We build floor-care appliances for a large household-goods manufacturer, which sells them under its own name and reopens our prices every year.
It now wants a robot that finds its way by lidar, vacuums and mops in one run, and returns to its own charging dock.

1. Supply 60,000 sets a year, each a robot with its dock. The works cost is to stay below €80 a set. We must offer a cut every year, so keep special and one-off parts few.
2. The robot turns on the spot between furniture legs 370 mm apart, bristles aside, and passes under furniture 110 mm off the floor.
3. Robot and dock together weigh no more than 3.2 kg dry.
4. Ratings: 35 W, and 4,000 Pa of sealed suction. It drives at 0.25 m/s or more.
5. It holds at least 200 ml of dust and 200 ml of water, and mops for an hour on one fill. The user empties and fills it at one place, without tools.
6. It runs on the pack that we already buy: 14.4 V, 3,200 mAh, 70 × 38 × 38 mm, with three contact pads at 4 mm pitch on a 70 × 38 face. It lasts an hour at rated power.
7. It recharges within 10 hours from our 19 V, 1 A adapter. The adapter's angled 5.5 × 2.1 mm plug stands 12 mm deep, and the dock must still stand flat against a wall.
8. It crosses 8 mm sills, stops before stairs, feels light bumps, and stops its drives when lifted.
9. The user can free the brushes of hair by undoing one screw at most.
10. Fingers cannot reach the fan, even with the user's removable parts out.
11. We mould plastics and rubber, die-cast, press, cold-head, turn, mill, sinter, extrude, bend sheet and wire, cut foam and textiles, plate, paint and assemble circuit boards. Catalogue parts come from the trade's usual suppliers.

The designer's answer:

## What the floor and the furniture ask

The 370 mm gap limits the circle that the body sweeps, and the 110 mm gap limits the lidar's turret. I take a round body of 330 mm over the bumper, 78 mm high, with the turret at 97 mm.

The robot weighs about 2.65 kg by estimate. Three load cases follow, with the mop cloth off:

- **Dry:** the centre of mass lies 20 mm ahead of the axle and the caster touches 120 mm ahead. The caster carries 26 × 20/120 = 4.3 N, and each wheel 10.8 N.
- **Full tank:** 260 g of water about 115 mm behind the axle moves the centre to 8 mm ahead. Each wheel carries about 13 N, the caster only 1.9 N.
- **Sill:** a 68 mm wheel on an 8 mm edge needs 13.3 N × 34 mm × sin 40° = 0.29 N m.

## Where the big things go

| Choice | Taken | Rejected, and why |
|---|---|---|
| Drive wheels | on the body's centre line | 40 mm behind it: the body sweeps 2 × (165 + 40) = 410 mm |
| Dust and water | one container, pulled out at the rear | dust box in the deck, tank behind: two places to service |
| Wheel gearing | three 4:1 stages | two 8:1 stages: a 96-tooth wheel is 58 mm across, and the gear case is 36 mm high |
| Wheel bearings | oil-filled bronze bush and steel pin | ball bearings: dearer, with no gain at 85 rpm |
| Motor pinions | one sintered pinion for the wheel, roller and side brush motors | separate cut pinions: more parts to buy and price |

The battery lies ahead of the roller, against the water's weight. That is not enough. Without ballast the full tank puts the centre of mass 8 to 9 mm behind the axle, and the tail drops. Five steel plates, 350 g in all, lie round the caster's stem, close behind the chassis's front wall. The mass limit rules out much more.

## Wheels that follow the floor

Each gear case is also the suspension arm. It pivots 71 mm behind the axle and lets the wheel drop by 26 mm. A tension spring pulls a horn on the arm: 0.35 N/mm × 30.9 mm = 10.9 N, on a lever of 41.5 mm against 71 mm. That gives 6.4 N at the wheel. Initial tension and the arm's own weight bring it to about 8.5 N by estimate, so a dry robot without its mop rests on the upper stops.

| Axis | Needs | Has |
|---|---|---|
| Wheel, 64:1 | 0.29 N m on a sill | 0.2 N m lasting, 0.8 at the 0.7 A limit |
| Roller, 6:1, 1,200 rpm | 2 N of drag × 20 mm = 0.04 N m | 0.04 N m lasting, 0.18 peak |
| Side brush, 23:1 | 0.45 N at 78 mm = 0.035 N m | 0.035 N m lasting, 0.12 peak |
| Lidar, belt, 300 rpm | 0.005 N m | bought as a unit |

Roller and side brush have no margin over guessed drags, which must be measured before release.

At 0.8 N m the last wheel gear carries 56 N on teeth 6.8 mm wide, about 37 MPa at the root by estimate. That is why it is wider than the 3.2 mm wheels before it.

## Dirt, air and water

The 150 mm roller turns in a housing that floats on two trunnions, 5 mm up and 1 mm down at the roller. A silicone boot joins its duct to the wall of the container's bay, where a foam gasket seals against the container. Air rises through the filter, passes a hood into the blower, and leaves under the deck through 1.3 mm holes in the right flank.

The 50 mm impeller reaches a tip speed of 73 m/s at 28,000 rpm. Air density times speed squared is then 6,400 Pa, so 4,000 Pa asks for a pressure coefficient of 0.62. Sealed suction loads the dust lid with 0.004 × 66.5 × 117 = 31 N, hence its cross rib, 7 mm deep in the middle.

A peristaltic pump feeds four nozzles through channels of equal length. Its rollers shut the tube at rest, so the tank cannot siphon.

## What 60,000 a year asks of each piece

| Pieces | Material | Process |
|---|---|---|
| Chassis, shells, bumper, wheel arms, housings, container, dock, and the mouldings not named below | ABS | injection moulding |
| Battery door | ABS V0 | injection moulding |
| Cluster gears, roller gear cover, pivot caps, caster wheel, bumper arms, mop latches | acetal | injection moulding |
| Output gears, caster fork, brush hub | PA6 | injection moulding |
| Windows | PC | injection moulding |
| Tyres | TPE | moulded over the ABS hubs |
| Motor pinions | sintered steel | pressed and sintered |
| Roller core; blades; guard lip | ABS; TPE; EPDM | extruded, cut to length |
| Boot, flap, plug, hose gland | silicone | pressed in moulds |
| Gaskets, seals and filter foam; blower mounts; cloth | foam; EPDM; fabric | die-cut |
| Ballast; charging pads; dock contacts | S235; brass; phosphor bronze | stamped, plated |
| Caster stem | C10C | cold-headed |
| Springs | spring steel, stainless steel | coiled |
| Three circuit boards | FR4 | populated and soldered |

Most mouldings have walls of about 2 mm and 0.6° of draft. Where mould halves slide onto each other, the faces lean by 3° or more. Slides are kept for side openings and undercuts, such as the container's ports and the top plate's clips.

Bought parts include the motors, lidar, blower, pump, battery, sensors, switches, bearing, bushes, pins, filter pack, bristles and screws.

## Leads that do no electrical harm when swapped

Each unit has its own plug on the main board, and a wheel's plug also takes its lift switch. Only leads with the same pin-out share a plug type and pole count. Cliff, bumper and wall sensors do, so a swap could blind the stair stop; the cliff sensors must get a pole count of their own. The wheel leads run round the wheel housings, clear of the arms. The battery meets spring pins, so the user handles no plug. The lidar and key leads have a loop, so that the shell can be lifted before they are unplugged.

## Building it and opening it again

Wheel drives, brush drive, roller unit, container and dock are built aside. The chassis takes the caster from below, then the sensors, roller housing, wheel drives, brush drive, blower, bumper, ballast and main board, all from above. The shell follows with the lidar already in it, held by seven screws from below.

From below the user reaches the battery (two screws), the roller (its guard unhooks by hand), the side brush (one screw) and the caster (pulls out).

## Check against the brief

| Need | Verdict |
|---|---|
| Below €80 | not costed, nor is the yearly cut: both need a priced parts list; served by ABS, the shared pinion, plain bushes and the extruded roller core |
| 370 mm gap, 110 mm height | met: 330 and 97 mm |
| 3.2 kg | met by estimate: 2.85 kg |
| 35 W | met by a limit, at the cost of airflow. With the blower at full flow, motor, lidar and pump ratings add up to 47 W, and the roller needs all its lasting torque, so 47 − 12 = 35 W is gone before the wheels draw anything. So the processor reads the pack's current and turns the blower down to hold 35 W in all, short peaks on a sill aside. Without the blower the ratings come to 47 − 22 = 25 W, and the boards take up to 0.8 A × 5 V = 4 W, so the limit can be held. At worst it leaves the blower 35 − 25 − 4 = 6 W of its 22 W, so the pick-up left is to be tested |
| 4,000 Pa | to be tested with the 35 W limit at work, since suction falls with the square of the blower's speed. Its rating is just 4,000 Pa. If it draws 22 W sealed too, 6 W leave 4,000 × (6/22)^⅔ = 1,700 Pa, and a thriftier blower is needed |
| 0.25 m/s | met at 14.4 V: 5,400 rpm / 64 gives 0.30 m/s; missed with the pack nearly empty, when 12 V leaves 0.25 at best, and less under load: the wheel motors need a faster winding |
| 200 ml each | met: about 250 ml of dust, 260 ml of water |
| An hour's mopping | met at the pump's rated 3 ml/min: 82 min, as the hose leaves 15 ml |
| One place, no tools | met: press the release, pull |
| Our pack, an hour at 35 W | met with new cells: 46 Wh / 35 W = 79 min; the pads' place on the face is to be asked |
| 10 h recharge | to be tested: 3.2 Ah / 0.5 A = 6.4 h, then the final taper |
| Dock flat against a wall | met: 14 mm of room behind the jack for the plug |
| 8 mm sills | to be tested: the belly is at 10 mm, but the roller guard at 4 mm and the mop carrier at 3 mm must ride up on skids, and the tyres' TPE must grip with tan 40° = 0.84 |
| Stairs | to be tested: the front sensors look 23 mm ahead of the caster's contact, but 9 mm just after reversing, so it must then start slowly |
| Bumps | trips after 1.1 mm of travel; force to be tested |
| Lifting | met: at full drop the horn presses the switch by about 1.6 mm, and it trips at 0.8 |
| Hair | met: no screw for the roller, one for the side brush |
| Fingers | met: 3.6 mm slots before the fan |

Weak spots that stay open:

- The mop cloth takes 2.4 N behind the axle. That cuts the wheel load to about 8.4 N, level with the springs, so the arms may float off their stops. A softer suspension spring must be worked out.
- With a full tank and the mop cloth off, the caster carries only 1.9 N, and the dock's contacts lift with 1.4 N. It needs a little more ballast.
- The side brush drive has no seal against hair; a felt ring must be added.

design.py (build123d, millimetres) builds the pieces and their assembly, and ends with product, the parts list, where each made piece names the folder of its shop programs. Its other words: bodies: what moves as one, the first standing still; joins: how the copies of a body hold; joints: a tree, each at 0 in the pose drawn; stops: copies that meet at the end of a range; couples: gears, screws, belts and cables; followers: pushed along until they touch; rolls: how it runs on the floor; springs: their two ends; cables: drawn only; order: each copy with the way it comes from, and how far; show: about six seconds of the product at work; along: threaded on before the wire is fixed; bends: pressed aside as the other moves; limbs: a latch, tab or flap that bends as part of its piece; yearly: how many are made in a year; spec: the ratings, loads, sizes and flows of such a product; drives: what moves each axis; tools: tool points with their payload. Part 1 of 5:

FILE: design.py
"""Lidar robot vacuum and mop, with its charging dock. x is forward, y to the robot's left, z up."""
import math
from functools import cache

from build123d import *


# ---- Moulding and screws
WALL = 2
DRAFT = 0.6
SHUT_OFF = 3.5  # degrees, wherever the halves of a mould slide onto each other
CORNER = WALL / 2  # radius in the inside corners
PLAY = 0.2  # between moulded pieces that run on each other
GATE_D, THRUST_D = 3.4, 6.6  # a cluster gear's gate, and the ring round it on which the gear runs
GATE_VESTIGE, GATE_ROOM = 0.6, 8  # depth and width of the room for what is left of a gate
LEAD = 0.4  # chamfer that leads a pin, bush or shaft into its seat
BOSS, PILOT, CLEAR = 6, 2.3, 3.2  # for 2.9 thread-forming screws
SMALL_BOSS, SMALL_PILOT, SMALL_CLEAR = 4.6, 1.7, 2.5  # for 2.2 thread-forming screws

# ---- Outside
BUMPER_R, SHELL_R, PLATE_R = 165, 163.2, 151
TOP_Z, DECK_Z = 78, 76
BAND_Z, SKIRT_Z, BAND_STEP_Z = 23.5, 28, 35
BAND_STEP_ANGLE = 71
SHELL_END_X, BUMPER_END_X, BUMPER_RETURN = -8.5, -0.5, 4.5
LIDAR_X, TURRET_R, TURRET_HOLE_R, TURRET_TOP_Z = 24.5, 34.4, 36.7, 97
TURRET_SLOT_Z, TURRET_POST_ANGLE = (82, 88.5), 7
BUTTONS = {"power": (121, 20), "home": (98, 16)}  # x, diameter
BUTTON_PLAY = 0.4  # under the top plate, so that no key is held down
VENT_ANGLE, VENT_Z, VENT_D, VENT_COLUMNS, VENT_ROWS = -114, 51.5, 1.3, 31, 8
VENT_PITCH = (1.9, 3.6)
WALL_EYE_ANGLE, WALL_EYE_Z, WALL_EYE = -77.5, 51.5, (14, 29)
FRONT_EYE_Z, FRONT_EYE = 52, (44, 12)  # window of the docking receiver
RIM_NOTCHES = [(-8, 1.4), (0, 3), (8, 1.4)]  # y, width

# ---- Chassis
BELLY_Z, FLOOR_Z = 10, 12.4
FRONT_WALL_TOP_Z, DECK_FRONT_R = 73.4, 144
CHEEK_Y, TAIL_X, SKID_Y = 132, -94.5, (25, 70)
BAY_X, BAY_STEP_X, BAY_Y, BAY_TOP_Z = -57, -82, 79, 72
SHELL_POST_Z = 62
SHELL_POSTS = [(-73.5, 120.5), (-73.5, -120.5), (8, 139), (8, -139), (53, -103), (100, 98), (-47, 66)]
CLIPS = [(-73, 110), (28, 132), (100, 80)]  # of the top plate, on each side
CLIP_W, CLIP_T, CLIP_Z, BARB = 8, 1.4, 68, 0.7
BATTERY_X, BATTERY = 86.5, (38, 70, 38)
DOOR_SCREWS, DOOR_SEAT_Z = [(74, 42), (74, -42)], 12.6
DOOR_TAB_Y, DOOR_TAB_W, DOOR_TAB_REACH, DOOR_TAB_PLAY, DOOR_SWING = 26, 10, 6, 0.3, 8  # two tabs hook the door's front edge over the floor, and it swings shut about them
BATTERY_CONTACT_AT, BATTERY_CONTACT, BATTERY_POLES, BATTERY_GAP = (80.5, 8), (9, 17), [(0, -4), (0, 0), (0, 4)], 1.8
WEIGHT_X, WEIGHT_Y, WEIGHT_Z, WEIGHT_T, WEIGHT_PLATES, WEIGHT_SCREWS = (109, 138), 55, 33, 3, 5, [(128, 33), (128, -33)]
PAD_X, PAD_Y, PAD, PAD_T, PAD_LEG = 118, 35, (12, 20), 0.4, (5, 3)
CLIFF_R, CLIFF_ANGLES, CLIFF_LENS, CLIFF_EAR, SENSOR_SEAT_Z = 145.5, (11, -11, 66, -66), (5, 16), 10.5, 20  # the front pair sees a step 23 before the caster is at it; the robot stops in 15
SPEAKER_AT, SPEAKER_D = (-24, 60), 28
EYE_SEAT_Z, EYE_EAR = 44, (143, -10)

# ---- Wheel modules. Arm sizes count from the axle and from the rim of the gear case
WHEEL_D, WHEEL_W, WHEEL_Y, HUB_D = 68, 18, 116, 58
AXLE_Z = WHEEL_D / 2
ARM_Y, ARM_T, ARM_R, ARM_TAIL = 89, 17, 18, -67.5
PIVOT_X, PIVOT_Z, PIVOT_D, DROP = -71, 22, 4, 21
MODULE, PINION_TEETH, WHEEL_TEETH, SHIFT, BACKLASH = 0.6, 12, 48, 0.35, 0.1
STAGE = MODULE * (PINION_TEETH + WHEEL_TEETH) / 2
ARM_SCREWS = [(-9, 15.4), (-9, -15.4), (-49, 14.4), (-49, -14.4)]
HORN_X, HORN_W, SPRING_Y, SPRING_Z, SPRING_POST_X = -65, 8, 97.5, 63.5, 13
WELL_Y = (82.5, 102, 114, 130)  # inner wall, inner wall ahead of the arm, outer wall behind the wheel, outer wall
WELL_X = (-79, -37.8, 21.4, 37.8)
WELL_EARS = [(42.5, 106), (-28, 134.5), (-47, 78)]
SHELF_Z = AXLE_Z + ARM_R
LIFT_SWITCH_AT, LIFT_SWITCH, LIFT_HOLES, LIFT_TRAVEL = (-45, 104.5, 56), (6.5, 12.8, 5.8), [(5, 0), (5, 6.5)], 2  # from its plunger, which the horn presses at full drop
MOTOR_D, MOTOR_L, MOTOR_SHAFT, MOTOR_HOLES = 24.4, 30.8, 16.5, 17  # 370 frame
AXLE_D, AXLE_HEX, PINION_W, CLUSTER_BORE = 8, 6.6, 4.5, 2.15

# ---- Caster
CASTER_X, CASTER_TRAIL, CASTER_D, CASTER_W, FORK_R = 127, 7, 20, 14, 18
CASTER_SEAT_Z, CASTER_TOP_Z, STEM_D = 27, 38, 4

# ---- Side brush
BRUSH_AT, BRUSH_R, BRUSH_ANGLE = (92, -96), 78, -116  # the bristles are drawn flat, as the floor bends them; free, they hang lower
BRUSH_MODULE, BRUSH_TEETH = 0.5, (PINION_TEETH, 58, 10, 48)  # motor to brush; the finer module is the second stage's
BRUSH_CASE_Z, BRUSH_CASE_H, BRUSH_TRAIN_ANGLES = 19, 11, (130, 110)
BRUSH_EARS, BRUSH_LID_SCREWS = [(-17, -13.5), (5, 35)], [(14, 9), (-30.5, 1.5)]  # from the brush's axis
TUFT_ROOT_R = 15

# ---- Roller
ROLLER_X, ROLLER_Z, ROLLER_D, ROLLER_Y = 36, 20, 40, (-73, 77)
TUNNEL_R, TUNNEL_Y, TUNNEL_RIM_Z = 20.8, (-78.5, 77.5), 6
CORE_HEX, CORE_WALL, CORE_R, DRIVE_SQUARE = 13, 1.7, 12.5, 6
ROLLER_TEETH, ROLLER_TRAIN_ANGLE = (PINION_TEETH, 52, 26, 36), 25
ROLLER_CASE_Y, MOTOR_LOBE_R = 94.6, 13.8
DUCT_Y, DUCT_Z, DUCT, DUCT_END_X, DUCT_WALL = 8, 29.5, (44, 15), -38, 1.6
TRUNNION_X, TRUNNION_Z, TRUNNION_D, FLOAT = -28, 30, 4.4, (-1.2, 4.6)
CRADLE_Y = 29
GUARD_HOOK_Y, GUARD_CATCH_Z, GUARD_SKID = 44, 14, (68.5, 52.5)
FLOAT_TAB, CAP_REACH, CAP_KEY = (7, 60, 20), 10.5, (2.8, 4.8)
FLOAT_PEG_D, FLOAT_PEG_Y = 3, (90, -77)  # two pegs of the upper shell, over gear case and tunnel, stop the housing before its motor meets the main board

# ---- Blower
BLOWER_AT, BLOWER_R, BLOWER_Z, BLOWER_EAR = (-23, -49), 31, (41, 55), 25.5
HOOD_SCREWS = [(28.5, 0), (0, -28.5)]
EXHAUST_SCREWS, EXHAUST_WALL, EXHAUST_BRIDGE_Z, EXHAUST_RUN_Z = [(-20, -90), (-46, -140)], 1.2, 67.6, 64  # undersides of the duct, over the spring and over the lift switch
OUTLET_Y, OUTLET_Z, OUTLET = -39, 63.7, (36, 6.2)

# ---- Lidar
LIDAR_BOLT_R, LIDAR_SEAT_Z, LIDAR_RECESS_Z = 42, 63, 71.5
LIDAR_MOTOR, LIDAR_BELT_Z, LIDAR_PULLEYS = (50, 135), 66.5, (56, 11)

# ---- Bumper guides
BUMPER_TRAVEL, TONGUE_Y, TONGUE_W, TONGUE_ROOT, TONGUE_POST_X, TONGUE_END_X, SPRING_SEAT_X = 4, 46, 12, 9, 135, 128, 104
STRIP_T, STRIP_POST_Z, STRIP_SCREW_R, STRIP_SCREW_ANGLES = 2.5, 62, 159, (-86, -52, -20, 20, 52, 86)
LEVER_AT, LEVER_H, BEAM_X, BEAM_Y, BEAM_EAR = (124, 71), 8, 107.5, 59, (107.5, 68.5)
VANE_Y, VANE_GAP = 57.7, 0.6  # the vane cuts the beam after 1.1 of a tongue's travel; a hit on the flank moves the near tongue 2.6

# ---- Container
BIN_Y, BIN_TOP_Z, BIN_RIM_Z, SUMP_Y, SUMP_Z = 125, 71, 69, 37.5, 13.5
RELEASE_Y, RELEASE_Z, RELEASE_TRAVEL = 35, 51, 3
GRIP, GRIP_Z = (50, 22), 32
PANEL_Y, PANEL_Z = (44, 57), (35, 65)
BIN_FRONT_X, BIN_WING_X, BIN_NOSE_Y, GASKET_T, INLET_GASKET_T, LATCH_PLAY = -59.5, -83, 78, 4, 3.5, 0.1
DUST_X, DUST_Y, DRY_X, PUMP_ROOM_X = -128, 58.5, -140, -114
FILTER_Z, SEAL_INSET, SEAL_W = (52, 60.5), 2, 2.9
LID_HINGE, LID_PIN, LID_KNUCKLE, LID_NECK, LID_GATE_Y = (-67.1, 67.1), 3.6, 16, 4.6, 22
LID_RIB_X, LID_RIB_T, LID_RIB_DEPTH, LID_RIB_FLAT = -78, 1.4, 7, 36
PUMP_AT, DRIP_X, FILL_AT, FILL_D = (-88, -68.5), -110, (-105, 92), 16
PUMP_CONTACT_Z, PUMP_CONTACT, PUMP_POLES, RELEASE_SPRING_X = 34, (12, 5), [(3.5, 0), (0, 0), (-3.5, 0)], -144.8
REED_AT, WEEP_AT = (-105, -73), (-100, -64)

# ---- Mop
MOP_X, MOP_Z = -95, 3
POCKET_Y, POCKET_Z = (49, 81), (5, 19)
LATCH_Y, LATCH_ROOT_X, LATCH_HOOK_X = 52.5, -119, -145
LATCH_END_X, LATCH_PAD = -152.6, (2.4, 5.2)
LATCH_TRAVEL, LATCH_STOP, LATCH_HOLE_Y = 4, (2, 6), (-6, 1)  # with its pad on the stop, both barbs stand clear in the container's hole
LUG_Y, LUG_W, LIP = 95, 10, (3, 1.8)  # the carrier's front lips (reach, thickness) hook over two lugs of the container
NOZZLE_X, NOZZLE_Y, CHANNEL = -104, (35, 105), 1.5
CLOTH_T, TAPE, TAPE_RECESS = 4, (25, 50), 0.8

# ---- Boards
BOARD_T = 1.6
MAIN_X, MAIN_Y, MAIN_Z = (70, 132), 58, 57
MAIN_SCREWS = [(92, 46), (92, -46), (120, 13), (120, -13)]
SOCKETS = {  # on the main board: x, y, turn
    "left wheel": (82, 54, 0), "left side cliff": (101, 54, 0), "left beam": (112, 54, 0), "left front cliff": (123, 54, 0),
    "right wheel": (82, -54, 0), "right side cliff": (101, -54, 0), "right beam": (112, -54, 0), "right front cliff": (123, -54, 0),
    "roller": (74, 43, 90), "speaker": (74, 34, 90), "battery": (82, 19, -90), "lidar": (74, -10, 90), "blower": (74, -22, 90), "pump": (74, -33, 90), "wall eye": (74, -43, 90),
    "side brush": (83, -45, 0), "pads": (128, 26, 90), "front eye": (128, -18, 90), "keys": (128, 39, 90)}
# Only leads of the same pin-out share a housing; all others differ in JST series or number of poles
SERIES = dict.fromkeys(SOCKETS, "PH") | {"battery": "VH"} | dict.fromkeys(("roller", "pads", "blower"), "XH") | dict.fromkeys(("speaker", "pump", "lidar"), "ZH")
PLUG_PITCH, ZH_WIRE = {"ZH": 1.5, "PH": 2, "XH": 2.5, "VH": 3.96}, 0.8
BATTERY_PLUG = (13.5, 4.6)  # it enters from the side, and stands 11 high under a deck of 15.4: its rear from the socket, height of its wires
KEY_X, KEY_Y, KEY_Z, KEY_SCREWS, KEY_H, KEY_PLUG = (82, 137), 12.5, 65.5, [(86, 0), (133.5, 0)], 5, (109.5, 7)
DOCK_BOARD_X, DOCK_BOARD_Y, DOCK_BOARD_Z, DOCK_BOARD_SCREWS = (176, 198), 45, 44, [(185, 17), (185, -17)]

# ---- Dock, along a radius of the robot
DOCK_SKEW, DOCK_Y, DOCK_TOE_X, DOCK_FRONT_X, DOCK_SEAM_X, DOCK_BACK_X = -6, 87, 108, 168, 199, 206
DOCK_FOOT, DOCK_RAMP_Z, DOCK_SILL_Z, DOCK_CAP_Z, DOCK_TOP_Z = 2, 8, 32, 67, 76
DOCK_CORNER, DOCK_COVE, DOCK_INSET, PILOT_LAMP = 14, 22, 2, (177, -27)
DOCK_WING, DOCK_WING_X = (129, 106.5), 136  # its toe, and its front edge, which clears the side brush
DOCK_RIM, DOCK_PANE_X, DOCK_MARK = (4, 1.5), 192.5, (141, 88.5)
DOCK_POSTS, DOCK_POST_Z, DOCK_EARS = [(188, 60), (188, -60)], 62, [(194, 74), (194, -74)]
SOLE_SCREWS = [(164, 62), (164, -62), (190, 18), (190, -18)]
CONTACT_ROOT_X, CONTACT_W, CONTACT_T, CONTACT_Z, CONTACT_LEAF_Z = 165, 14, 0.4, 7.4, 5
JACK_X, JACK_Y, JACK_Z, NICHE_W = 190, 40, 18, 24  # in a niche that takes an angled plug, so that the dock stands against a wall
BEAM_LED_X, BEAM_LED_Y, BEAM_SLIT, MASK_X, MASK_H = 184, 6.8, 1.2, (171.5, 189.5), 5.8


# ======== Sketches and features that the pieces share
def polar(r, angle, about=(0, 0)):
    return about[0] + r * math.cos(math.radians(angle)), about[1] + r * math.sin(math.radians(angle))


def shifted(points, by):
    return [(x + by[0], y + by[1]) for x, y in points]


def paired(points):
    return [(x, side * y) for x, y in points for side in (1, -1)]


def lean(height, draft=DRAFT):
    """How far a drafted wall moves over a height."""
    return height * math.tan(math.radians(draft))


def disc(d, *centres):
    with BuildSketch() as sketch:
        with Locations(*centres or [(0, 0)]):
            Circle(d / 2)
    return sketch.sketch


def rect(x0, x1, y0, y1, r=0):
    with BuildSketch() as sketch:
        with Locations(((x0 + x1) / 2, (y0 + y1) / 2)):
            if r:
                RectangleRounded(abs(x1 - x0), abs(y1 - y0), r)
            else:
                Rectangle(abs(x1 - x0), abs(y1 - y0))
    return sketch.sketch


def tile(size, at=(0, 0), r=0, grow=0):
    w, h = size[0] / 2 + grow, size[1] / 2 + grow
    return rect(at[0] - w, at[0] + w, at[1] - h, at[1] + h, r)


def oval(w, h, at=(0, 0)):
    with BuildSketch() as sketch:
        with Locations(at):
            SlotOverall(max(w, h), min(w, h), rotation=90 * (h > w))
    return sketch.sketch


def hexagon(across):
    with BuildSketch() as sketch:
        RegularPolygon(across / 2, 6, major_radius=False)
    return sketch.sketch


def outline(*points):
    """A closed outline through points; (x, y, r) rounds that corner."""
    with BuildSketch() as sketch:
        with BuildLine():
            Polyline(*[p[:2] for p in points], close=True)
        make_face()
        for x, y, r in (p for p in points if len(p) == 3):
            fillet(sketch.vertices().sort_by_distance((x, y, 0))[0], r)
    return sketch.sketch


def link(a, ra, b, rb):
    """Two circles and the tangents between them."""
    way = math.degrees(math.atan2(b[1] - a[1], b[0] - a[0]))
    spread = math.degrees(math.acos((ra - rb) / math.dist(a, b)))
    with BuildSketch() as sketch:
        with BuildLine():
            rear = ThreePointArc(polar(ra, way + spread, a), polar(ra, way + 180, a), polar(ra, way - spread, a))
            front = ThreePointArc(polar(rb, way - spread, b), polar(rb, way, b), polar(rb, way + spread, b))
            Line(rear @ 1, front @ 0)
            Line(front @ 1, rear @ 0)
        make_face()
    return sketch.sketch


def wedge(a0, a1, r=200, about=(0, 0)):
    return outline(about, *[polar(r, a0 + (a1 - a0) * k / 4, about) for k in range(5)])


def both(profile):
    """A profile and its image on the robot's other side."""
    return [profile, profile.mirror(Plane.XZ)]


def teeth(module, count, shift=0.0):
    """Involute spur teeth of 20 degrees with fully rounded roots, one tooth on +x."""
    pitch = module * count / 2
    base, tip, root = pitch * math.cos(math.radians(20)), pitch + module * (1 + shift), pitch - module * (1.3 - shift)
    tip -= 0.08 * module * (shift > 0)
    involute = lambda r: math.tan(a := math.acos(base / r)) - a
    thick = module * (math.pi / 2 + 2 * shift * math.tan(math.radians(20))) - BACKLASH / 2
    half = lambda r: math.degrees(thick / (2 * pitch) + involute(pitch) - involute(max(r, base)))
    foot, step, edges = max(base, root + 0.35 * module), 360 / count, []
    radii = (foot, (foot + tip) / 2, tip)
    for turn in (k * step for k in range(count)):
        up, down = ([polar(r, turn + side * half(r)) for r in radii] for side in (-1, 1))
        edges += [Edge.make_three_point_arc(*up), Edge.make_line(up[2], down[2]), Edge.make_three_point_arc(*down[::-1])]
        edges.append(Edge.make_three_point_arc(down[0], polar(root, turn + step / 2), polar(foot, turn + step - half(foot))))
    return Face(Wire(edges))


def meshed(turn, driver, follower, way):
    """The turn of a gear that lies in direction `way` from its driver, so that their teeth interlock."""
    return way + 180 + 180 / follower - (turn - way) * driver / follower


def tapered(profile, z0, z1, draft=DRAFT, on=Plane.XY):
    """Solids of a profile drawn at z0 and extruded to z1, narrowing on the way by the draft."""
    solids = []
    for face in (f for p in (profile if isinstance(profile, list) else [profile]) for f in p.faces()):
        solid = Solid.extrude(face.moved(Location((0, 0, z0))), (0, 0, z1 - z0))
        if draft:
            sides = [f for f in solid.faces() if abs(f.normal_at().Z) < 0.5]
            solid = solid.draft(sides, Plane((0, 0, z0), z_dir=(0, 0, z1 - z0)), draft)
        solids.append(solid.moved(on.location))
    return solids


def pad(profile, z0, z1, draft=DRAFT, on=Plane.XY):
    add(tapered(profile, z0, z1, draft, on))


def pocket(profile, z0, z1, draft=DRAFT, on=Plane.XY):
    add(tapered(profile, z0, z1, draft, on), mode=Mode.SUBTRACT)


def bore(d, centres, z0, z1, on=Plane.XY):
    """Holes that a plain core pin makes."""
    pocket(disc(d, *centres), z0, z1, 0, on)


def cores(d, centres, mouth, floor, on=Plane.XY):
    """Tapered core pins, of diameter d half way down."""
    return tapered(disc(d + lean(abs(mouth - floor)), *centres), mouth, floor, on=on)


def cored(d, centres, mouth, floor, on=Plane.XY):
    add(cores(d, centres, mouth, floor, on), mode=Mode.SUBTRACT)


def seating(d, centres, mouth, floor):
    """A hole that grips over its last 2 mm and opens from there toward its mouth."""
    land = floor + math.copysign(2, mouth - floor)
    bore(d, centres, floor, land)
    pocket(disc(d, *centres), land, mouth, -DRAFT)


def lead_in(d, centres, face, inward, lead=LEAD, on=Plane.XY):
    """Chamfers the mouths of holes; inward is 1 where they run up from the face, -1 where they run down."""
    depth = lead + 0.1
    pocket(disc(d + 2 * lead, *centres), face, face + inward * depth, 45, on)


def gate_relief(centre, face, inward):
    """Sinks the middle of a thrust face clear of a gear's gate, and leads the gear's pin into its hole."""
    floor = face + inward * GATE_VESTIGE
    bore(GATE_D + 1.2, [centre], face, floor)
    lead_in(2.05, [centre], floor, inward, 0.3)


def trim(profile, z0, z1, draft=DRAFT, on=Plane.XY):
    add(tapered(profile, z0, z1, draft, on), mode=Mode.INTERSECT)


def cove(radius=CORNER, where=lambda edge: True):
    """Rounds the inside corners of the part in hand."""
    normals, corners = {}, []
    for face in faces():
        for edge in filter(where, face.edges()):
            normal = face.normal_at(edge @ 0.5)
            if edge in normals and normals[edge].cross(normal).dot(edge % 0.5) > 0.3:
                corners.append(edge)
            normals[edge] = normal
    fillet(corners, radius)


def dome(profile, mouth, roof):
    """A pocket with round corners under its roof."""
    room = tapered(profile, mouth, roof)[0]
    add(room.fillet(CORNER, room.edges().group_by(Axis.Z)[-1]), mode=Mode.SUBTRACT)


def turned(*points, at=(0, 0), seam=0):
    """A solid of revolution about a vertical axis, from an outline of (radius, z)."""
    section = outline(*points).face().moved(Plane.XZ.location)
    return Solid.revolve(section, 360, Axis.Z).moved(Location((*at, 0), (0, 0, seam)))


def rod(d, z0, z1, at=(0, 0), lead=0.0):
    r = d / 2
    ends = [(r - lead, z0), (r, z0 + lead), (r, z1 - lead), (r - lead, z1)] if lead else [(r, z0), (r, z1)]
    return turned((0, z0), *ends, (0, z1), at=at)


def screw_bosses(centres, root, top, small=False, depth=None):
    """Bosses that rise from root to top, each with its pilot hole."""
    way = math.copysign(1, top - root)
    pad(disc(SMALL_BOSS if small else BOSS, *centres), top, root, -DRAFT)
    cored(SMALL_PILOT if small else PILOT, centres, top, top - way * (depth or abs(top - root)))


def plinth(x0, x1, y, half, z0, z1):
    """A block whose sides lean as the halves of a mould need it, drawn at its top."""
    return tapered(rect(x0, x1, y - half, y + half), z1, z0, -SHUT_OFF)[0]


def footing(x, y, half, z0, z1, deep=1):
    """A flat under something that juts backward out of a wall at x, drafted for the lower half of the mould."""
    with BuildPart() as flat:
        add(plinth(x - 2, x + deep, y, half, z0, z1))
        trim(outline((x - 0.05, z0), (x - 0.05 - lean(z1 - z0), z1), (x + deep, z1), (x + deep, z0)), -100, 100, 0, ALONG)
    add(flat.part)


def radial(angle, about=(0, 0)):
    """An upright sketch plane that looks outward at an angle: u to the left, v up, w along the radius."""
    return Plane((*about, 0), x_dir=(*polar(1, angle + 90), 0), z_dir=(*polar(1, angle), 0))


ACROSS = Plane.YZ  # u = y, v = z, w = x
ALONG = Plane.XZ  # u = x, v = z, w = -y
REAR = rect(-200, SHELL_END_X, -200, 200)
FRONT = rect(BUMPER_END_X, 200, -200, 200)


# ======== Shells
def vent_pins():
    """The holes of the exhaust grille: staggered columns that shorten toward both ends."""
    middle, centres = VENT_COLUMNS // 2, []
    for column in range(-middle, middle + 1):
        count = min(2 + middle - abs(column), VENT_ROWS - (column + 1) % 2)
        centres += [(column * VENT_PITCH[0], VENT_Z + (k - (count - 1) / 2) * VENT_PITCH[1]) for k in range(count)]
    return tapered(disc(VENT_D, *centres), SHELL_R - 6, SHELL_R + 1, 0, radial(VENT_ANGLE))


LIDAR_SCREWS = [polar(LIDAR_BOLT_R, a, (LIDAR_X, 0)) for a in (45, 225, 315)]
TURRET_SCREWS = [polar(LIDAR_BOLT_R, a, (LIDAR_X, 0)) for a in (0, 90, 180, 270)]
CATCH_X = -151.3  # the face of the rim that the container's hook bears on


SHELL_SHOULDER = SHELL_R - lean(DECK_Z - SKIRT_Z)


def shell_room(play=0.0):
    """The inside of the upper shell."""
    wall, under = SHELL_SHOULDER - WALL - play, DECK_Z - WALL
    return turned((0, SKIRT_Z), (SHELL_R - WALL - play, SKIRT_Z), (wall, DECK_Z - 1), (wall - 1, DECK_Z - 0.2), (157.5, DECK_Z - 0.2), (153, under), (0, under))


def shell_opening():
    """The way between the return walls, up to the deck."""
    return tapered(rect(SHELL_END_X - WALL - 1, 220, -PLATE_R - 0.7, PLATE_R + 0.7), DECK_Z - WALL, SKIRT_Z, -SHUT_OFF)[0]


@cache
def make_upper_shell():
    under, shoulder = DECK_Z - WALL, SHELL_SHOULDER
    with BuildPart() as shell:
        # rear rim and flanks, closed at the bumper gap by return walls
        add(turned((0, SKIRT_Z), (SHELL_R, SKIRT_Z), (shoulder, DECK_Z - 0.4, 1), (shoulder - 2.4, TOP_Z, 1.5), (157.5, TOP_Z, 4), (154.5, TOP_Z - 1.1, 2),
                   (PLATE_R + 0.4, TOP_Z - 0.7), (PLATE_R + 0.3, DECK_Z), (0, DECK_Z)))
        trim(REAR, SKIRT_Z, TOP_Z + 1)
        with BuildPart(mode=Mode.SUBTRACT):
            add(shell_room())
            pocket(both(rect(SHELL_END_X - WALL - 0.4, 0, PLATE_R + 0.4, 170)), TOP_Z, SKIRT_Z)
        add(shell_opening(), mode=Mode.SUBTRACT)
        pad(disc(2 * DECK_FRONT_R) + (disc(2 * PLATE_R) & rect(-20, SHELL_END_X + 1, -200, 200)), under, DECK_Z, 0)
        # mouth of the container bay, with the catch and three notches above it
        pocket(rect(-170, BAY_STEP_X - 10, -BIN_Y - 0.8, BIN_Y + 0.8), SKIRT_Z, BIN_TOP_Z + 0.3)
        pad(rect(CATCH_X - WALL, CATCH_X, -16, 16), BIN_TOP_Z + 0.3, under + 0.5, -DRAFT)
        pocket([rect(-170, -shoulder + 0.9, y - w / 2, y + w / 2) for y, w in RIM_NOTCHES], BIN_TOP_Z, DECK_Z + 1.5, 0)
        # recess for the turret's flange; the lidar hangs below it
        pad(disc(98, (LIDAR_X, 0)), under, LIDAR_RECESS_Z - WALL)
        pocket(disc(94, (LIDAR_X, 0)), DECK_Z, LIDAR_RECESS_Z)
        bore(66, [(LIDAR_X, 0)], DECK_Z, 60)
        pad(disc(BOSS, *TURRET_SCREWS), LIDAR_RECESS_Z - 1, LIDAR_SEAT_Z + 0.5)
        cored(PILOT, TURRET_SCREWS, LIDAR_RECESS_Z, LIDAR_SEAT_Z + 0.5)
        screw_bosses(LIDAR_SCREWS, LIDAR_RECESS_Z - 1, LIDAR_SEAT_Z, depth=9)
        # posts, bosses for key board and exhaust duct, and button holes
        screw_bosses(SHELL_POSTS, DECK_Z - 0.1, SHELL_POST_Z, depth=12)
        screw_bosses(KEY_SCREWS, under + 0.5, KEY_Z + BOARD_T, small=True)
        screw_bosses(EXHAUST_SCREWS[:1], under + 0.5, EXHAUST_BRIDGE_Z + EXHAUST_WALL, small=True)
        screw_bosses(EXHAUST_SCREWS[1:], under + 0.5, EXHAUST_RUN_Z + EXHAUST_WALL, small=True, depth=7)
        pocket([disc(d + 3, (x, 0)) for x, d in BUTTONS.values()], DECK_Z, under, 0)
        add(float_pegs())
        # slots and lips for the clips of the top plate
        pad([p for x, y in CLIPS for p in both(rect(x - 6, x + 6, y + 0.1, y + 1.9))], under + 0.5, CLIP_Z)
        pocket([p for x, y in CLIPS for p in both(rect(x - 4.4, x + 4.4, y - 3, y + 0.1))], DECK_Z, under, 0)
        add(vent_pins(), mode=Mode.SUBTRACT)
    return shell.part


@cache
def make_top_plate():
    with BuildPart() as plate:
        add(turned((0, DECK_Z), (PLATE_R, DECK_Z), (PLATE_R - 0.05, TOP_Z - 0.5), (PLATE_R - 0.6, TOP_Z), (0, TOP_Z), seam=45))
        add(turned((0, DECK_Z), (TURRET_HOLE_R - 0.1, DECK_Z), (TURRET_HOLE_R - 0.1, TOP_Z - 0.5), (TURRET_HOLE_R + 0.4, TOP_Z), (0, TOP_Z), at=(LIDAR_X, 0)), mode=Mode.SUBTRACT)
        pocket([disc(d + 0.2, (x, 0)) for x, d in BUTTONS.values()], DECK_Z, TOP_Z, 0)
        for x, y in CLIPS:
            hook = outline((y - CLIP_T - 0.2, DECK_Z + 1), (y - CLIP_T, CLIP_Z - 2.5), (y - 0.5, CLIP_Z - 2.5), (y + BARB, CLIP_Z - 0.6), (y + BARB, CLIP_Z), (y, CLIP_Z), (y, DECK_Z + 1))
            with BuildPart():
                pad([hook, hook.mirror(Plane.YZ)], x - CLIP_W, x + CLIP_W, 0, ACROSS)
                trim(tile((CLIP_W, 300), (x, 0)), DECK_Z + 1, CLIP_Z - 3)
    return plate.part


def turret_slot(angle):
    """One of the three slots that the lidar looks through."""
    half = 60 - TURRET_POST_ANGLE / 2
    return tapered(wedge(angle - half, angle + half, 90) - disc(2 * TURRET_R - 8), *TURRET_SLOT_Z, 0)[0]


@cache
def make_turret_cap():
    r, sill, flange = TURRET_R, TURRET_SLOT_Z[0], LIDAR_RECESS_Z + WALL
    with BuildPart() as cap:
        add(turned((0, TURRET_TOP_Z), (r - 0.2, TURRET_TOP_Z, 2.2), (r, sill - 0.6), (r + 1.7, TOP_Z), (r + 1.8, flange, CORNER), (46.5, flange), (46.5, LIDAR_RECESS_Z),
                   (r - 0.3, LIDAR_RECESS_Z), (r - 0.4, TOP_Z - 1), (r - 1.8, sill - 1.2), (r - WALL, TURRET_TOP_Z - WALL, 0.6), (0, TURRET_TOP_Z - WALL)))
        add([turret_slot(a) for a in (60, 180, 300)], mode=Mode.SUBTRACT)
        bore(CLEAR, shifted(TURRET_SCREWS, (-LIDAR_X, 0)), LIDAR_RECESS_Z, flange)
    return cap.part


def button(d):
    r, foot, rim = d / 2 - 0.1, KEY_Z + BOARD_T + KEY_H - TOP_Z, -WALL - BUTTON_PLAY
    with BuildPart() as key:
        add(turned((0, 0.1), (r, 0.1, 0.4), (r, rim), (r + 0.7, rim), (r + 0.8, rim - 1.2), (r - 1.3, rim - 1.2), (r - 1.3, -1.5), (1.4, -1.5), (1.3, foot), (0, foot)))
    return key.part


@cache
def make_power_button():
    return button(BUTTONS["power"][1])


@cache
def make_home_button():
    return button(BUTTONS["home"][1])


# ======== Bumper
STRIP_SCREWS = [polar(STRIP_SCREW_R, a) for a in STRIP_SCREW_ANGLES]
STRIP_TOP_Z = BAND_Z + STRIP_T
GUIDE_POSTS = paired([(TONGUE_POST_X, TONGUE_Y)])


def bumper_inside(z):
    return BUMPER_R - WALL - lean(z - SKIRT_Z)


def wall_eye():
    """The opening for the wall sensor, bevelled outward."""
    return tapered(oval(WALL_EYE[0] - 3, WALL_EYE[1] - 3, (0, WALL_EYE_Z)), BUMPER_R - 4, BUMPER_R + 1, -30, radial(WALL_EYE_ANGLE))[0]


def front_eye():
    return tapered(oval(*FRONT_EYE, (0, FRONT_EYE_Z)), BUMPER_R - 5, BUMPER_R + 1, -3, radial(0))[0]


def band_step():
    return tapered(wedge(-BAND_STEP_ANGLE, BAND_STEP_ANGLE, 220), SKIRT_Z, BAND_STEP_Z, 3)[0]


@cache
def make_bumper():
    shoulder, under = BUMPER_R - lean(TOP_Z - SKIRT_Z), FRONT_WALL_TOP_Z + PLAY
    with BuildPart() as bumper:
        # the flange dips under the top plate, so that the bumper can give way
        add(turned((BUMPER_R, SKIRT_Z), (shoulder, TOP_Z - 0.8, 0.8), (shoulder - 1.4, TOP_Z + 0.4, 1), (159, TOP_Z + 0.4, 3), (155, DECK_Z - 0.3, 3), (PLATE_R - 2.5, DECK_Z - 0.3),
                   (PLATE_R - 2.5, under), (155.5, under), (159.5, DECK_Z + 0.2), (bumper_inside(DECK_Z), DECK_Z + 0.2, 0.8), (BUMPER_R - WALL, SKIRT_Z), seam=180))
        # each end returns inward, and a gusset ties it to the flange
        inner = BUMPER_R - BUMPER_RETURN
        end = outline((BUMPER_R - 1, SKIRT_Z), (inner, SKIRT_Z), (inner - lean(42), under - 4, 2), (inner - 5, under), (inner - 5, under + 1), (inner, DECK_Z + 0.6), (shoulder - 1, DECK_Z + 0.6))
        with BuildPart():
            pad([end, end.mirror(Plane.YZ)], BUMPER_END_X - 1, BUMPER_END_X + 3, 0, ACROSS)
            trim(rect(BUMPER_END_X - 2, BUMPER_END_X + 2.6, -200, 200), TOP_Z + 1, SKIRT_Z)
        trim(FRONT, SKIRT_Z, TOP_Z + 1)
        add(band_step(), mode=Mode.SUBTRACT)
        # bosses for the lower strip, webbed to the wall
        for angle in STRIP_SCREW_ANGLES:
            pad(rect(STRIP_SCREW_R, BUMPER_R - 1.4, -0.8, 0.8).rotate(Axis.Z, angle), DECK_Z + 0.4, STRIP_POST_Z)
        screw_bosses(STRIP_SCREWS, DECK_Z + 0.4, STRIP_POST_Z, small=True, depth=12)
        add([wall_eye(), front_eye()], mode=Mode.SUBTRACT)
    return bumper.part


@cache
def make_bumper_strip():
    post_r = BOSS / 2 + 0.1
    with BuildPart() as strip:
        add(turned((155.1, BAND_Z), (BUMPER_R - 0.8, BAND_Z), (BUMPER_R - 0.1, BAND_Z + 0.7), (BUMPER_R, STRIP_TOP_Z), (BUMPER_R - lean(9), BAND_STEP_Z), (BUMPER_R - WALL + 0.2, BAND_STEP_Z),
                   (BUMPER_R - WALL, STRIP_TOP_Z, CORNER), (155.1, STRIP_TOP_Z), seam=180))
        trim(FRONT, BAND_Z, BAND_STEP_Z)
        with BuildPart(mode=Mode.SUBTRACT):
            pad(disc(400), SKIRT_Z, BAND_STEP_Z + 1, 0)
            pocket(wedge(-BAND_STEP_ANGLE, BAND_STEP_ANGLE, 220), SKIRT_Z, BAND_STEP_Z + 1, 3)
        with BuildPart(mode=Mode.SUBTRACT):  # its lower edge is bevelled, but for the ends
            add(turned((BUMPER_R - 1.8, BAND_Z), (BUMPER_R + 1, BAND_Z), (BUMPER_R + 1, BAND_Z + 2.8), seam=180))
            trim(rect(12, 200, -200, 200), BAND_Z, STRIP_TOP_Z + 1, 0)
        pad(both(rect(BUMPER_END_X, BUMPER_END_X + WALL, BUMPER_R - BUMPER_RETURN, BUMPER_R - 1)), STRIP_TOP_Z, SKIRT_Z, 0)
        # two slotted tongues, with a gusset at the root and a rib on each edge
        pad(both(rect(TONGUE_END_X, 152, TONGUE_Y - TONGUE_W / 2, TONGUE_Y + TONGUE_W / 2, 1)), BAND_Z, STRIP_TOP_Z, 0)
        edge = TONGUE_Y + TONGUE_W / 2
        pad(both(outline((139, edge - 1), (152, edge - 1), (143, edge + TONGUE_ROOT))), BAND_Z, STRIP_TOP_Z, 0)
        ribs = [tile((34, 1.3), (TONGUE_END_X + 19, TONGUE_Y + side * (TONGUE_W - 1.3) / 2)) & disc(2 * BUMPER_R - 3) for side in (1, -1)]
        pad([r for rib in ribs for r in both(rib)], STRIP_TOP_Z, STRIP_TOP_Z + 5)
        pocket(both(oval(2 * post_r + BUMPER_TRAVEL, 2 * post_r + 0.1, (TONGUE_POST_X + BUMPER_TRAVEL / 2, TONGUE_Y))), BAND_Z, STRIP_TOP_Z, 0)
        # hollow posts, up which the screws reach the bumper
        pad(disc(7.4, *STRIP_SCREWS), BAND_Z, STRIP_POST_Z)
        for angle in STRIP_SCREW_ANGLES:
            pad(rect(STRIP_SCREW_R, BUMPER_R - 1.5, -2.6, 2.6).rotate(Axis.Z, angle), STRIP_TOP_Z - 1, BAND_STEP_Z if abs(angle) < BAND_STEP_ANGLE else SKIRT_Z)
        pocket(disc(5.1, *STRIP_SCREWS), BAND_Z, STRIP_POST_Z - WALL)
        bore(SMALL_CLEAR, STRIP_SCREWS, STRIP_POST_Z - WALL, STRIP_POST_Z)
    return strip.part


def lens(size, z):
    """A tinted pane that lies against the inside of the bumper, about +x."""
    with BuildPart() as pane:
        low, high = z - 20, z + 20
        add(turned((bumper_inside(low), low), (bumper_inside(high), high), (bumper_inside(high) - 1.4, high), (bumper_inside(low) - 1.4, low), seam=180))
        trim(oval(size[0] + 5, size[1] + 5, (0, z)), 150, 170, 0, ACROSS)
    return pane.part


@cache
def make_wall_window():
    return lens(WALL_EYE, WALL_EYE_Z)


@cache
def make_front_window():
    return lens(FRONT_EYE, FRONT_EYE_Z)


LEVER_REACH = LEVER_AT[1] - TONGUE_Y
LEVER_Z = BAND_Z + STRIP_T / 2
LEVER_BACK = 1.2


@cache
def make_bumper_arm():
    nose = TONGUE_END_X - LEVER_AT[0]
    plan = disc(BOSS + 3.8) + rect(-LEVER_BACK, LEVER_BACK, -LEVER_REACH - 3, 0) + link((0.2, -LEVER_REACH), 1.4, (nose - 1.4, -LEVER_REACH), 1.4)
    vane = rect(BEAM_X + VANE_GAP - LEVER_AT[0], 0, VANE_Y - LEVER_AT[1] - 0.6, VANE_Y - LEVER_AT[1] + 0.6)
    with BuildPart() as arm:
        for side in (1, -1):
            pad(plan, 0, side * LEVER_H / 2)
            pad(vane, 0, side * 2.4)
        pad(disc(3.6, (-LEVER_REACH, 0)), -0.5, -LEVER_BACK - 2.5, 8, ACROSS)  # spring peg
        bore(BOSS + 0.4, [(0, 0)], -LEVER_H / 2, LEVER_H / 2)
        for side in (1, -1):
            lead_in(BOSS + 0.4, [(0, 0)], side * LEVER_H / 2, -side)
    return arm.part


# ======== Container: dust chamber in the middle, water tank round it
BIN_FLOOR_Z = BAND_Z + WALL
GRIP_ROOF_Z = GRIP_Z + GRIP[1] / 2 + WALL
FLAP_STUDS, FLAP_ROOT = [(DUCT_Y - 14, 45.5), (DUCT_Y + 14, 45.5)], 12
PUMP_SCREW, PUMP_SEAT_Z = (PUMP_AT[0] + 13, PUMP_AT[1]), 36
HOSE_D, HOSE_Y, HOSE_Z = 3.5, 3, 66
GLAND_AT, GLAND_SQUEEZE, DRIP_AT = (PUMP_AT[1] - HOSE_Y, HOSE_Z), 0.25, (DRIP_X, PUMP_AT[1] + HOSE_Y)
WELD_RIDGE = (0.8, 0.35)  # width and height of the energy director
HOOK_L, HOOK_Y = 5.2, 9


def bin_plan(inset=0.0):
    steps = [(BIN_FRONT_X - inset, BIN_NOSE_Y - inset, 4 - inset), (BIN_WING_X - inset, BIN_NOSE_Y - inset), (BIN_WING_X - inset, BIN_Y - inset, max(3 - inset, 0.5)), (-170, BIN_Y - inset)]
    return outline(*steps, *[(p[0], -p[1], *p[2:]) for p in steps[::-1]]) & disc(2 * (SHELL_R - 0.2 - inset))


def bin_face(z):
    """x of the container's front wall at a height."""
    return BIN_FRONT_X - lean(BIN_RIM_Z - z)


def grip_pocket():
    room = tapered(tile(GRIP, (0, GRIP_Z), 1.5, -0.3), DRY_X - 0.3, -200, -1, ACROSS)[0]
    return room.fillet(CORNER, room.edges().group_by(Axis.X)[-1])


def release_window():
    return tapered(rect(-200, -155, -RELEASE_Y - 0.2, RELEASE_Y + 0.2), BIN_RIM_Z, RELEASE_Z - RELEASE_TRAVEL)[0]


def bin_panels():
    """Two shallow panels in the rear face, each sunk in a frame."""
    def recess(side, grow, depth):
        skin = turned((SHELL_R - depth - 0.7, BAND_Z), (200, BAND_Z), (200, BIN_RIM_Z), (SHELL_R - depth - 0.2, BIN_RIM_Z))
        return skin & tapered(rect(side * (PANEL_Y[0] - grow), side * (PANEL_Y[1] + grow), PANEL_Z[0] - grow, PANEL_Z[1] + grow, 1.5 + grow), -148, -190, -1, ACROSS)[0]

    return [recess(side, 0, 0.8) + recess(side, 1.5, 0.4) for side in (1, -1)]


def gland_section(grow=0.0):
    """The notch in the wall between tank and pump, about the suction hose."""
    top = BIN_RIM_Z - HOSE_Z + grow
    return outline((-3.1 - grow, top), (-2.5 - grow, -2.8 - grow, 1.5), (2.5 + grow, -2.8 - grow, 1.5), (3.1 + grow, top))


def water_plan(grow=0.0):
    """The tank: all that lies behind the wings' front walls, less dust chamber, release room and pump room."""
    rooms = [rect(DUST_X - 2.4 + grow, 0, grow - DUST_Y - 2.4, DUST_Y + 2.4 - grow), rect(-170, DRY_X + 1.8 - grow, grow - DUST_Y - 1.8, DUST_Y + 1.8 - grow),
             rect(PUMP_ROOM_X - 1.8 + grow, 0, grow + 0.2 - BIN_NOSE_Y, 0)]
    return (rect(-170, BIN_WING_X - WALL + grow, WALL - BIN_Y - grow, BIN_Y - WALL + grow, 1 + grow) & disc(2 * (SHELL_R - 0.2 - WALL + grow))) - rooms


def bin_front_ports():
    ports = [tile(DUCT, (DUCT_Y, DUCT_Z), 3, -0.3), tile(OUTLET, (OUTLET_Y, OUTLET_Z), 2, -0.1)]
    plain = [tile(PUMP_CONTACT, (PUMP_AT[1], PUMP_CONTACT_Z), 1), disc(2.6, *FLAP_STUDS)]
    throats = [rect(y - LUG_W / 2 - 1, y + LUG_W / 2 + 1, BAND_Z - LIP[1] - PLAY, BAND_Z) for y in (LUG_Y, -LUG_Y)]  # of the mop's lugs
    return tapered(ports, BIN_FRONT_X - 4, -20, -1, ACROSS) + tapered(plain, BIN_FRONT_X - 4, -20, 0, ACROSS) + tapered(throats, MOP_X - WALL - LIP[0] - 0.1, -20, -DRAFT, ACROSS)

@cache
def make_bin():
    nose = BIN_FRONT_X - WALL
    dust = rect(DUST_X, nose, -DUST_Y, DUST_Y, 3)
    dry = rect(-170, DRY_X, -DUST_Y, DUST_Y) & bin_plan(WALL)
    pump = rect(PUMP_ROOM_X, nose, -BIN_NOSE_Y + WALL, -DUST_Y - 2.4, 2)
    corner = rect(BIN_WING_X, nose, DUST_Y + 2.4, BIN_NOSE_Y - WALL, 2)  # keeps the water away from the hinge's seat
    with BuildPart() as tub:
        with BuildPart():
            pad(bin_plan(), BIN_RIM_Z, SUMP_Z)
            pocket(both(rect(-170, 0, SUMP_Y - 0.1, 140)), SUMP_Z, BAND_Z)
            cove(0.6, lambda edge: edge.center().Z < BAND_Z + 1)
        with BuildPart(mode=Mode.SUBTRACT):  # the five rooms
            pad([dust, dry, pump, corner, water_plan()], BIN_RIM_Z, SUMP_Z + WALL)
            pocket(both(rect(-170, 0, SUMP_Y - WALL - 0.1, 140)), SUMP_Z, BIN_FLOOR_Z)
        # grip pocket, its thick floor cored from below
        with BuildPart():
            pad(rect(-170, DRY_X + 0.5, -GRIP[0] / 2 - 2.3, GRIP[0] / 2 + 2.3), SUMP_Z + 1, GRIP_ROOF_Z)
            trim(bin_plan(1), BIN_RIM_Z, SUMP_Z)
        pocket(rect(-170, DRY_X - 0.5, -GRIP[0] / 2, GRIP[0] / 2) & bin_plan(WALL + 0.6), SUMP_Z, GRIP_Z - GRIP[1] / 2 - 1.8)
        pad([p for x in (-76, -116) for p in both(rect(x - 1, x + 1, DUST_Y - 5, DUST_Y + 0.5))], BAND_Z + 1, FILTER_Z[0])  # filter ledges
        cove()
        pad(disc(3.6, (RELEASE_SPRING_X, 0)), GRIP_ROOF_Z - 0.5, GRIP_ROOF_Z + 2.5, 5)
        # hinge seats, pump boss, hose ways, a drain for the pump room, and lugs and latch holes for the mop
        pocket(both(tile((LID_PIN + 2 * PLAY, 2.5), (LID_HINGE[0], DUST_Y + 0.25))), BIN_RIM_Z, LID_HINGE[1] - LID_PIN / 2 - PLAY, 0)
        screw_bosses([PUMP_SCREW], BAND_Z + 1, PUMP_SEAT_Z, small=True, depth=10)
        pocket(gland_section().moved(Pos(GLAND_AT)), PUMP_ROOM_X - 3, PUMP_ROOM_X + 1, 0, ACROSS)
        bore(HOSE_D - 0.2, [DRIP_AT], BAND_Z, BIN_FLOOR_Z)
        lead_in(HOSE_D - 0.2, [DRIP_AT], BIN_FLOOR_Z, -1)
        bore(2, [WEEP_AT], BAND_Z, BIN_FLOOR_Z)
        pad(both(rect(MOP_X - WALL - LIP[0] - 2.6, MOP_X - WALL - 0.3, LUG_Y - LUG_W / 2, LUG_Y + LUG_W / 2)), BAND_Z, BAND_Z - LIP[1] - PLAY - WALL)
        pocket(both(rect(LATCH_HOOK_X - 3.2, LATCH_HOOK_X + 3.2, LATCH_Y + LATCH_HOLE_Y[0], LATCH_Y + LATCH_HOLE_Y[1])), BAND_Z, BIN_FLOOR_Z, 0)
        add([grip_pocket(), release_window(), *bin_panels(), *bin_front_ports()], mode=Mode.SUBTRACT)
    return tub.part


def lid_plan(play=0.0):
    return filter_plan(0.3 - play) & rect(-170, LID_HINGE[0] - LID_NECK + 10 * play, -70, 70)


@cache
def make_bin_cover():
    lid_stop = LID_HINGE[0] + BIN_TOP_Z - LID_HINGE[1] + PLAY
    with BuildPart() as cover:
        pad(bin_plan(), BIN_RIM_Z, BIN_TOP_Z, 0)
        pocket([lid_plan(0.3), rect(-80, lid_stop, -DUST_Y, DUST_Y), rect(-170, -148.4, -RELEASE_Y - 0.2, RELEASE_Y + 0.2)], BIN_RIM_Z, BIN_TOP_Z, 0)
        pocket(rect(-150, CATCH_X + HOOK_L + 2 * LATCH_PLAY, -HOOK_Y - 0.5, HOOK_Y + 0.5), BIN_RIM_Z, BIN_TOP_Z, 0)  # backs the release's hook
        pocket(rect(DUST_X - 9, DUST_X + 2, -13, 13, 2), BIN_TOP_Z, BIN_RIM_Z + 1, 0)  # a nail gets under the lid here
        pocket(rect(DUST_X - 0.7, DUST_X + 1, LID_GATE_Y - GATE_ROOM / 2, LID_GATE_Y + GATE_ROOM / 2, 0.5), BIN_RIM_Z, BIN_TOP_Z, 0)  # clears the vestige of the lid's gate
        # an energy director all round the tank and along the lid's stop, which melts into the wall tops; tongues that locate the cover for welding; the sunk neck of the filler
        pad(water_plan(0.9 + WELD_RIDGE[0] / 2) - water_plan(0.9 - WELD_RIDGE[0] / 2), BIN_RIM_Z, BIN_RIM_Z - WELD_RIDGE[1], 45)
        pad(tile((WELD_RIDGE[0], 2 * DUST_Y), (BIN_FRONT_X - WALL / 2, 0)), BIN_RIM_Z, BIN_RIM_Z - WELD_RIDGE[1], 45)
        pad(both((bin_plan(WALL + 0.1) - bin_plan(WALL + 1.4)) & rect(-170, 0, 84, 130)), BIN_RIM_Z, BIN_RIM_Z - 1.2, 0)
        pad(disc(FILL_D + 11, FILL_AT), BIN_RIM_Z, BIN_RIM_Z - WALL, 0)
        pocket(disc(FILL_D + 7.5, FILL_AT), BIN_TOP_Z, BIN_RIM_Z, 0)
        bore(FILL_D, [FILL_AT], BIN_TOP_Z, BIN_RIM_Z - WALL)
    return cover.part


@cache
def make_dust_lid():
    x, z = LID_HINGE
    nose = (disc(2 * (BIN_TOP_Z - z), LID_HINGE) & rect(x, x + 5, BIN_RIM_Z, BIN_TOP_Z)) + rect(x - 8, x, BIN_RIM_Z, BIN_TOP_Z)
    with BuildPart() as lid:
        pad(lid_plan(), BIN_RIM_Z, BIN_TOP_Z, 0)
        pad(nose, -DUST_Y + 0.3, DUST_Y - 0.3, 0, ALONG)
        for side in (1, -1):
            pad(disc(LID_PIN, LID_HINGE), side * (DUST_Y - LID_KNUCKLE), side * (DUST_Y + 1.3), 0, ALONG)
            pad(rect(x - LID_PIN / 2, x + LID_PIN / 2, z, BIN_RIM_Z + 0.5), side * (DUST_Y - LID_KNUCKLE), side * (DUST_Y - 0.3), 0, ALONG)
        pad((filter_plan(SEAL_INSET) - filter_plan(SEAL_INSET + 1.4)) & rect(-170, x - LID_NECK, -70, 70), BIN_RIM_Z, BIN_RIM_Z - 2)  # backs the seal
        pad(both(rect(-118, -90, DUST_Y - SEAL_INSET - 1.4, DUST_Y - SEAL_INSET)), BIN_RIM_Z, FILTER_Z[1])  # these stand on the filter, and hold it down
        with BuildPart():  # a cross rib carries the hinge edge against the suction; its ends are shallow, so that the air passes to the outlet
            end = DUST_Y - SEAL_INSET - LID_RIB_T / 2
            belly = [(end, BIN_RIM_Z), (end, BIN_RIM_Z - 2), (end - 2, BIN_RIM_Z - 2), (LID_RIB_FLAT / 2, BIN_RIM_Z - LID_RIB_DEPTH)]
            pad(tile((LID_RIB_T, 2 * DUST_Y), (LID_RIB_X, 0)), BIN_RIM_Z, FILTER_Z[1])
            trim(outline(*belly, *[(-u, v) for u, v in belly[::-1]]), DUST_X, x, 0, ACROSS)
        pocket(rect(DUST_X, DUST_X + 1.2, -12, 12), BIN_RIM_Z, BIN_TOP_Z - 0.8, 0)
    return lid.part


@cache
def make_lid_seal():
    """Squeezed by a third against the chamber's walls, it also holds the lid shut."""
    x = LID_HINGE[0]
    with BuildPart() as seal:
        pad(filter_plan(SEAL_INSET - SEAL_W) - (filter_plan(SEAL_INSET) & rect(-170, x - LID_NECK, -70, 70)) - both(rect(x - LID_PIN / 2, x + LID_PIN / 2, DUST_Y - LID_KNUCKLE, 70)), 0, 2, 0)
    return seal.part


def filter_plan(inset):
    return rect(DUST_X + inset, BIN_FRONT_X - WALL - inset, -DUST_Y + inset, DUST_Y - inset, max(3.2 - inset, 1))


@cache
def make_filter_frame():
    middle = (DUST_X + BIN_FRONT_X - WALL) / 2
    with BuildPart() as frame:
        pad(filter_plan(GATE_VESTIGE + 0.1), FILTER_Z[1], FILTER_Z[1] - 1.6)
        pad(filter_plan(SEAL_INSET), FILTER_Z[1] - 1.6, FILTER_Z[0])
        pad(rect(DUST_X + SEAL_INSET, DUST_X + SEAL_INSET + 1.5, -12, 12), FILTER_Z[1], FILTER_Z[1] + 5.5)  # pull tab
        pocket(filter_plan(SEAL_INSET + 1.6), FILTER_Z[1], FILTER_Z[0] + 1.4)
        cove(0.7, lambda edge: edge.center().Z < FILTER_Z[0] + 2)
        pocket([tile((54, 32), (middle, y), 2) for y in (-35, 0, 35)], FILTER_Z[0], FILTER_Z[0] + 1.4, 0)
    return frame.part


@cache
def make_filter_seal():
    with BuildPart() as seal:
        pad(filter_plan(SEAL_INSET - SEAL_W + 0.1) - filter_plan(SEAL_INSET), 0, 3, 0)
    return seal.part


@cache
def make_filter_foam():
    with BuildPart() as foam:
        pad(filter_plan(SEAL_INSET + 2.2), 0, 2, 0)
    return foam.part


@cache
def make_hepa_pack():
    with BuildPart() as pack:
        pad(filter_plan(SEAL_INSET + 1.7), 0, 5, 0)
        pleats = [outline((y - 1.6, 5), (y, 1), (y + 1.6, 5)) for y in range(-52, 53, 4)]
        pocket(pleats, DUST_X + 5.5, BIN_FRONT_X - 7.5, 0, ACROSS)
    return pack.part


@cache
def make_inlet_flap():
    with BuildPart() as flap:
        pad(rect(-DUCT[0] / 2 - 1.5, DUCT[0] / 2 + 1.5, -DUCT[1] / 2 - 1.5, 19, 2), -1, 0, 0)
        add([turned((0, 0), (1.35, 0), (1.35, WALL), (1.8, WALL), (0.9, WALL + 1.1), (0, WALL + 1.1), at=p) for p in shifted(FLAP_STUDS, (-DUCT_Y, -DUCT_Z))])
    return flap.part


@cache
def make_fill_plug():
    r = FILL_D / 2
    with BuildPart() as plug:
        add(turned((0, 1.8), (r + 3.3, 1.8, 0.6), (r + 3.3, 0), (r + 0.4, 0), (r + 0.4, -WALL), (r + 0.8, -WALL - 0.5), (r - 0.6, -5), (r - 1.6, -5), (r - 1.7, 0), (0, 0)))
        bore(0.8, [(0, 0)], 0, 1.8)  # lets air into the tank, and is too fine for water to run out
    return plug.part


@cache
def make_hose_gland():
    """Drawn with z along the hose. Its notch and the cover squeeze it, and the water presses its flange on the wall."""
    with BuildPart() as gland:
        pad(gland_section(GLAND_SQUEEZE), -1, 1.8, 0)
        pad(rect(-4.3, 4.3, -4, BIN_RIM_Z - HOSE_Z + GLAND_SQUEEZE, 0.5), -1.2, 0, 0)
        bore(HOSE_D - 0.3, [(0, 0)], -1.2, 1.8)
    return gland.part


def release_hollow():
    return tapered(rect(CATCH_X + LATCH_PLAY + 2.4, -110, 2.8 - RELEASE_Y, RELEASE_Y - 2.8), BIN_RIM_Z, RELEASE_Z, -SHUT_OFF)[0]


@cache
def make_bin_release():
    back, top = CATCH_X + LATCH_PLAY, BIN_RIM_Z
    plan = rect(-170, DRY_X - 0.5, -RELEASE_Y + 0.2, RELEASE_Y - 0.2) & disc(2 * SHELL_R - 0.8)
    with BuildPart() as release:
        pad(plan, RELEASE_Z, top)
        pad(both(rect(-155.9, -153.4, RELEASE_Y - 1, RELEASE_Y + 2.4)), RELEASE_Z, top)  # keys behind the rear wall
        pocket(rect(-170, back, -RELEASE_Y + 2.7, RELEASE_Y - 2.7), top, RELEASE_Z + 3)  # finger pocket
        add(release_hollow(), mode=Mode.SUBTRACT)
        cove(where=lambda edge: abs(edge.center().Y) < RELEASE_Y - 1)
        # spring socket and hook
        pad(link((RELEASE_SPRING_X, 0), 4.3, (back + 1.4, 0), 1.2), top, RELEASE_Z)
        pocket(disc(5.8, (RELEASE_SPRING_X, 0)), RELEASE_Z, top - WALL)
        pad(outline((back, top), (back + 0.06, top + 4.6), (back + 0.5, top + 4.6), (back + HOOK_L - 0.05, top + 1.9), (back + HOOK_L, top)), -HOOK_Y, HOOK_Y, 0, ALONG)
    return release.part


# ======== Mop
NOZZLES = paired([(NOZZLE_X, y) for y in NOZZLE_Y])
MOP_TAPES = [(-135, 0), (-120, 72), (-120, -72)]
LATCH_SEAT_Z, MOP_FLOOR_Z, MAGNET_AT, MAGNET = 14, MOP_Z + WALL, (DRIP_X, REED_AT[1]), (5, 2)  # the magnet lies under one blade of the reed switch, which is blind at its middle
CHANNEL_TOP_Z, MAGNET_Z = MOP_FLOOR_Z + CHANNEL, BAND_Z - 0.5 - MAGNET[1]


def mop_plan(inset=0.0):
    return disc(2 * (SHELL_R - 0.4 - inset)) & rect(-200, MOP_X - inset, -200, 200)


def mop_windows():
    return [tapered(rect(side * POCKET_Y[0], side * POCKET_Y[1], POCKET_Z[0] + 0.3, POCKET_Z[1], 0.5), -137, -200, -DRAFT, ACROSS)[0] for side in (1, -1)]


def sump_notch():
    return tapered(rect(-200, -60, -SUMP_Y - 0.05, SUMP_Y + 0.05), SUMP_Z - 0.1, BAND_Z, -SHUT_OFF)[0]


def lip_cores():
    """The room under each of the carrier's lips, down through its floor."""
    wall, top = MOP_X - WALL, BAND_Z - LIP[1] + 0.6
    with BuildPart() as room:
        pad(both(rect(wall - LIP[0] - 0.2, MOP_X, LUG_Y - LUG_W / 2 - 0.2, LUG_Y + LUG_W / 2 + 0.2)), top, MOP_Z, -SHUT_OFF)
        trim(rect(-200, wall + 0.25, -200, 200), MOP_Z, top)
    return room.solids()


def water_ways(grow=0.0):
    """The way from the inlet forks in the middle and again on each side, so that it is equally long to all four nozzles."""
    lane, fork = (DRIP_X + NOZZLE_X) / 2, sum(NOZZLE_Y) / 2
    runs = [(DRIP_AT, (DRIP_X, 0)), ((DRIP_X, 0), (lane, 0)), ((lane, -fork), (lane, fork))]
    runs += [run for side in (1, -1) for run in (((lane, side * fork), (NOZZLE_X, side * fork)), [(NOZZLE_X, side * y) for y in NOZZLE_Y])]
    w = CHANNEL / 2 + grow
    return Sketch() + [rect(min(xs) - w, max(xs) + w, min(ys) - w, max(ys) + w) for xs, ys in (zip(*run) for run in runs)]


def channel_plan(grow=0.0):
    return rect(DRIP_X - 2.4 - grow, NOZZLE_X + 2.4 + grow, -NOZZLE_Y[1] - 2.4 - grow, NOZZLE_Y[1] + 2.4 + grow, 1)
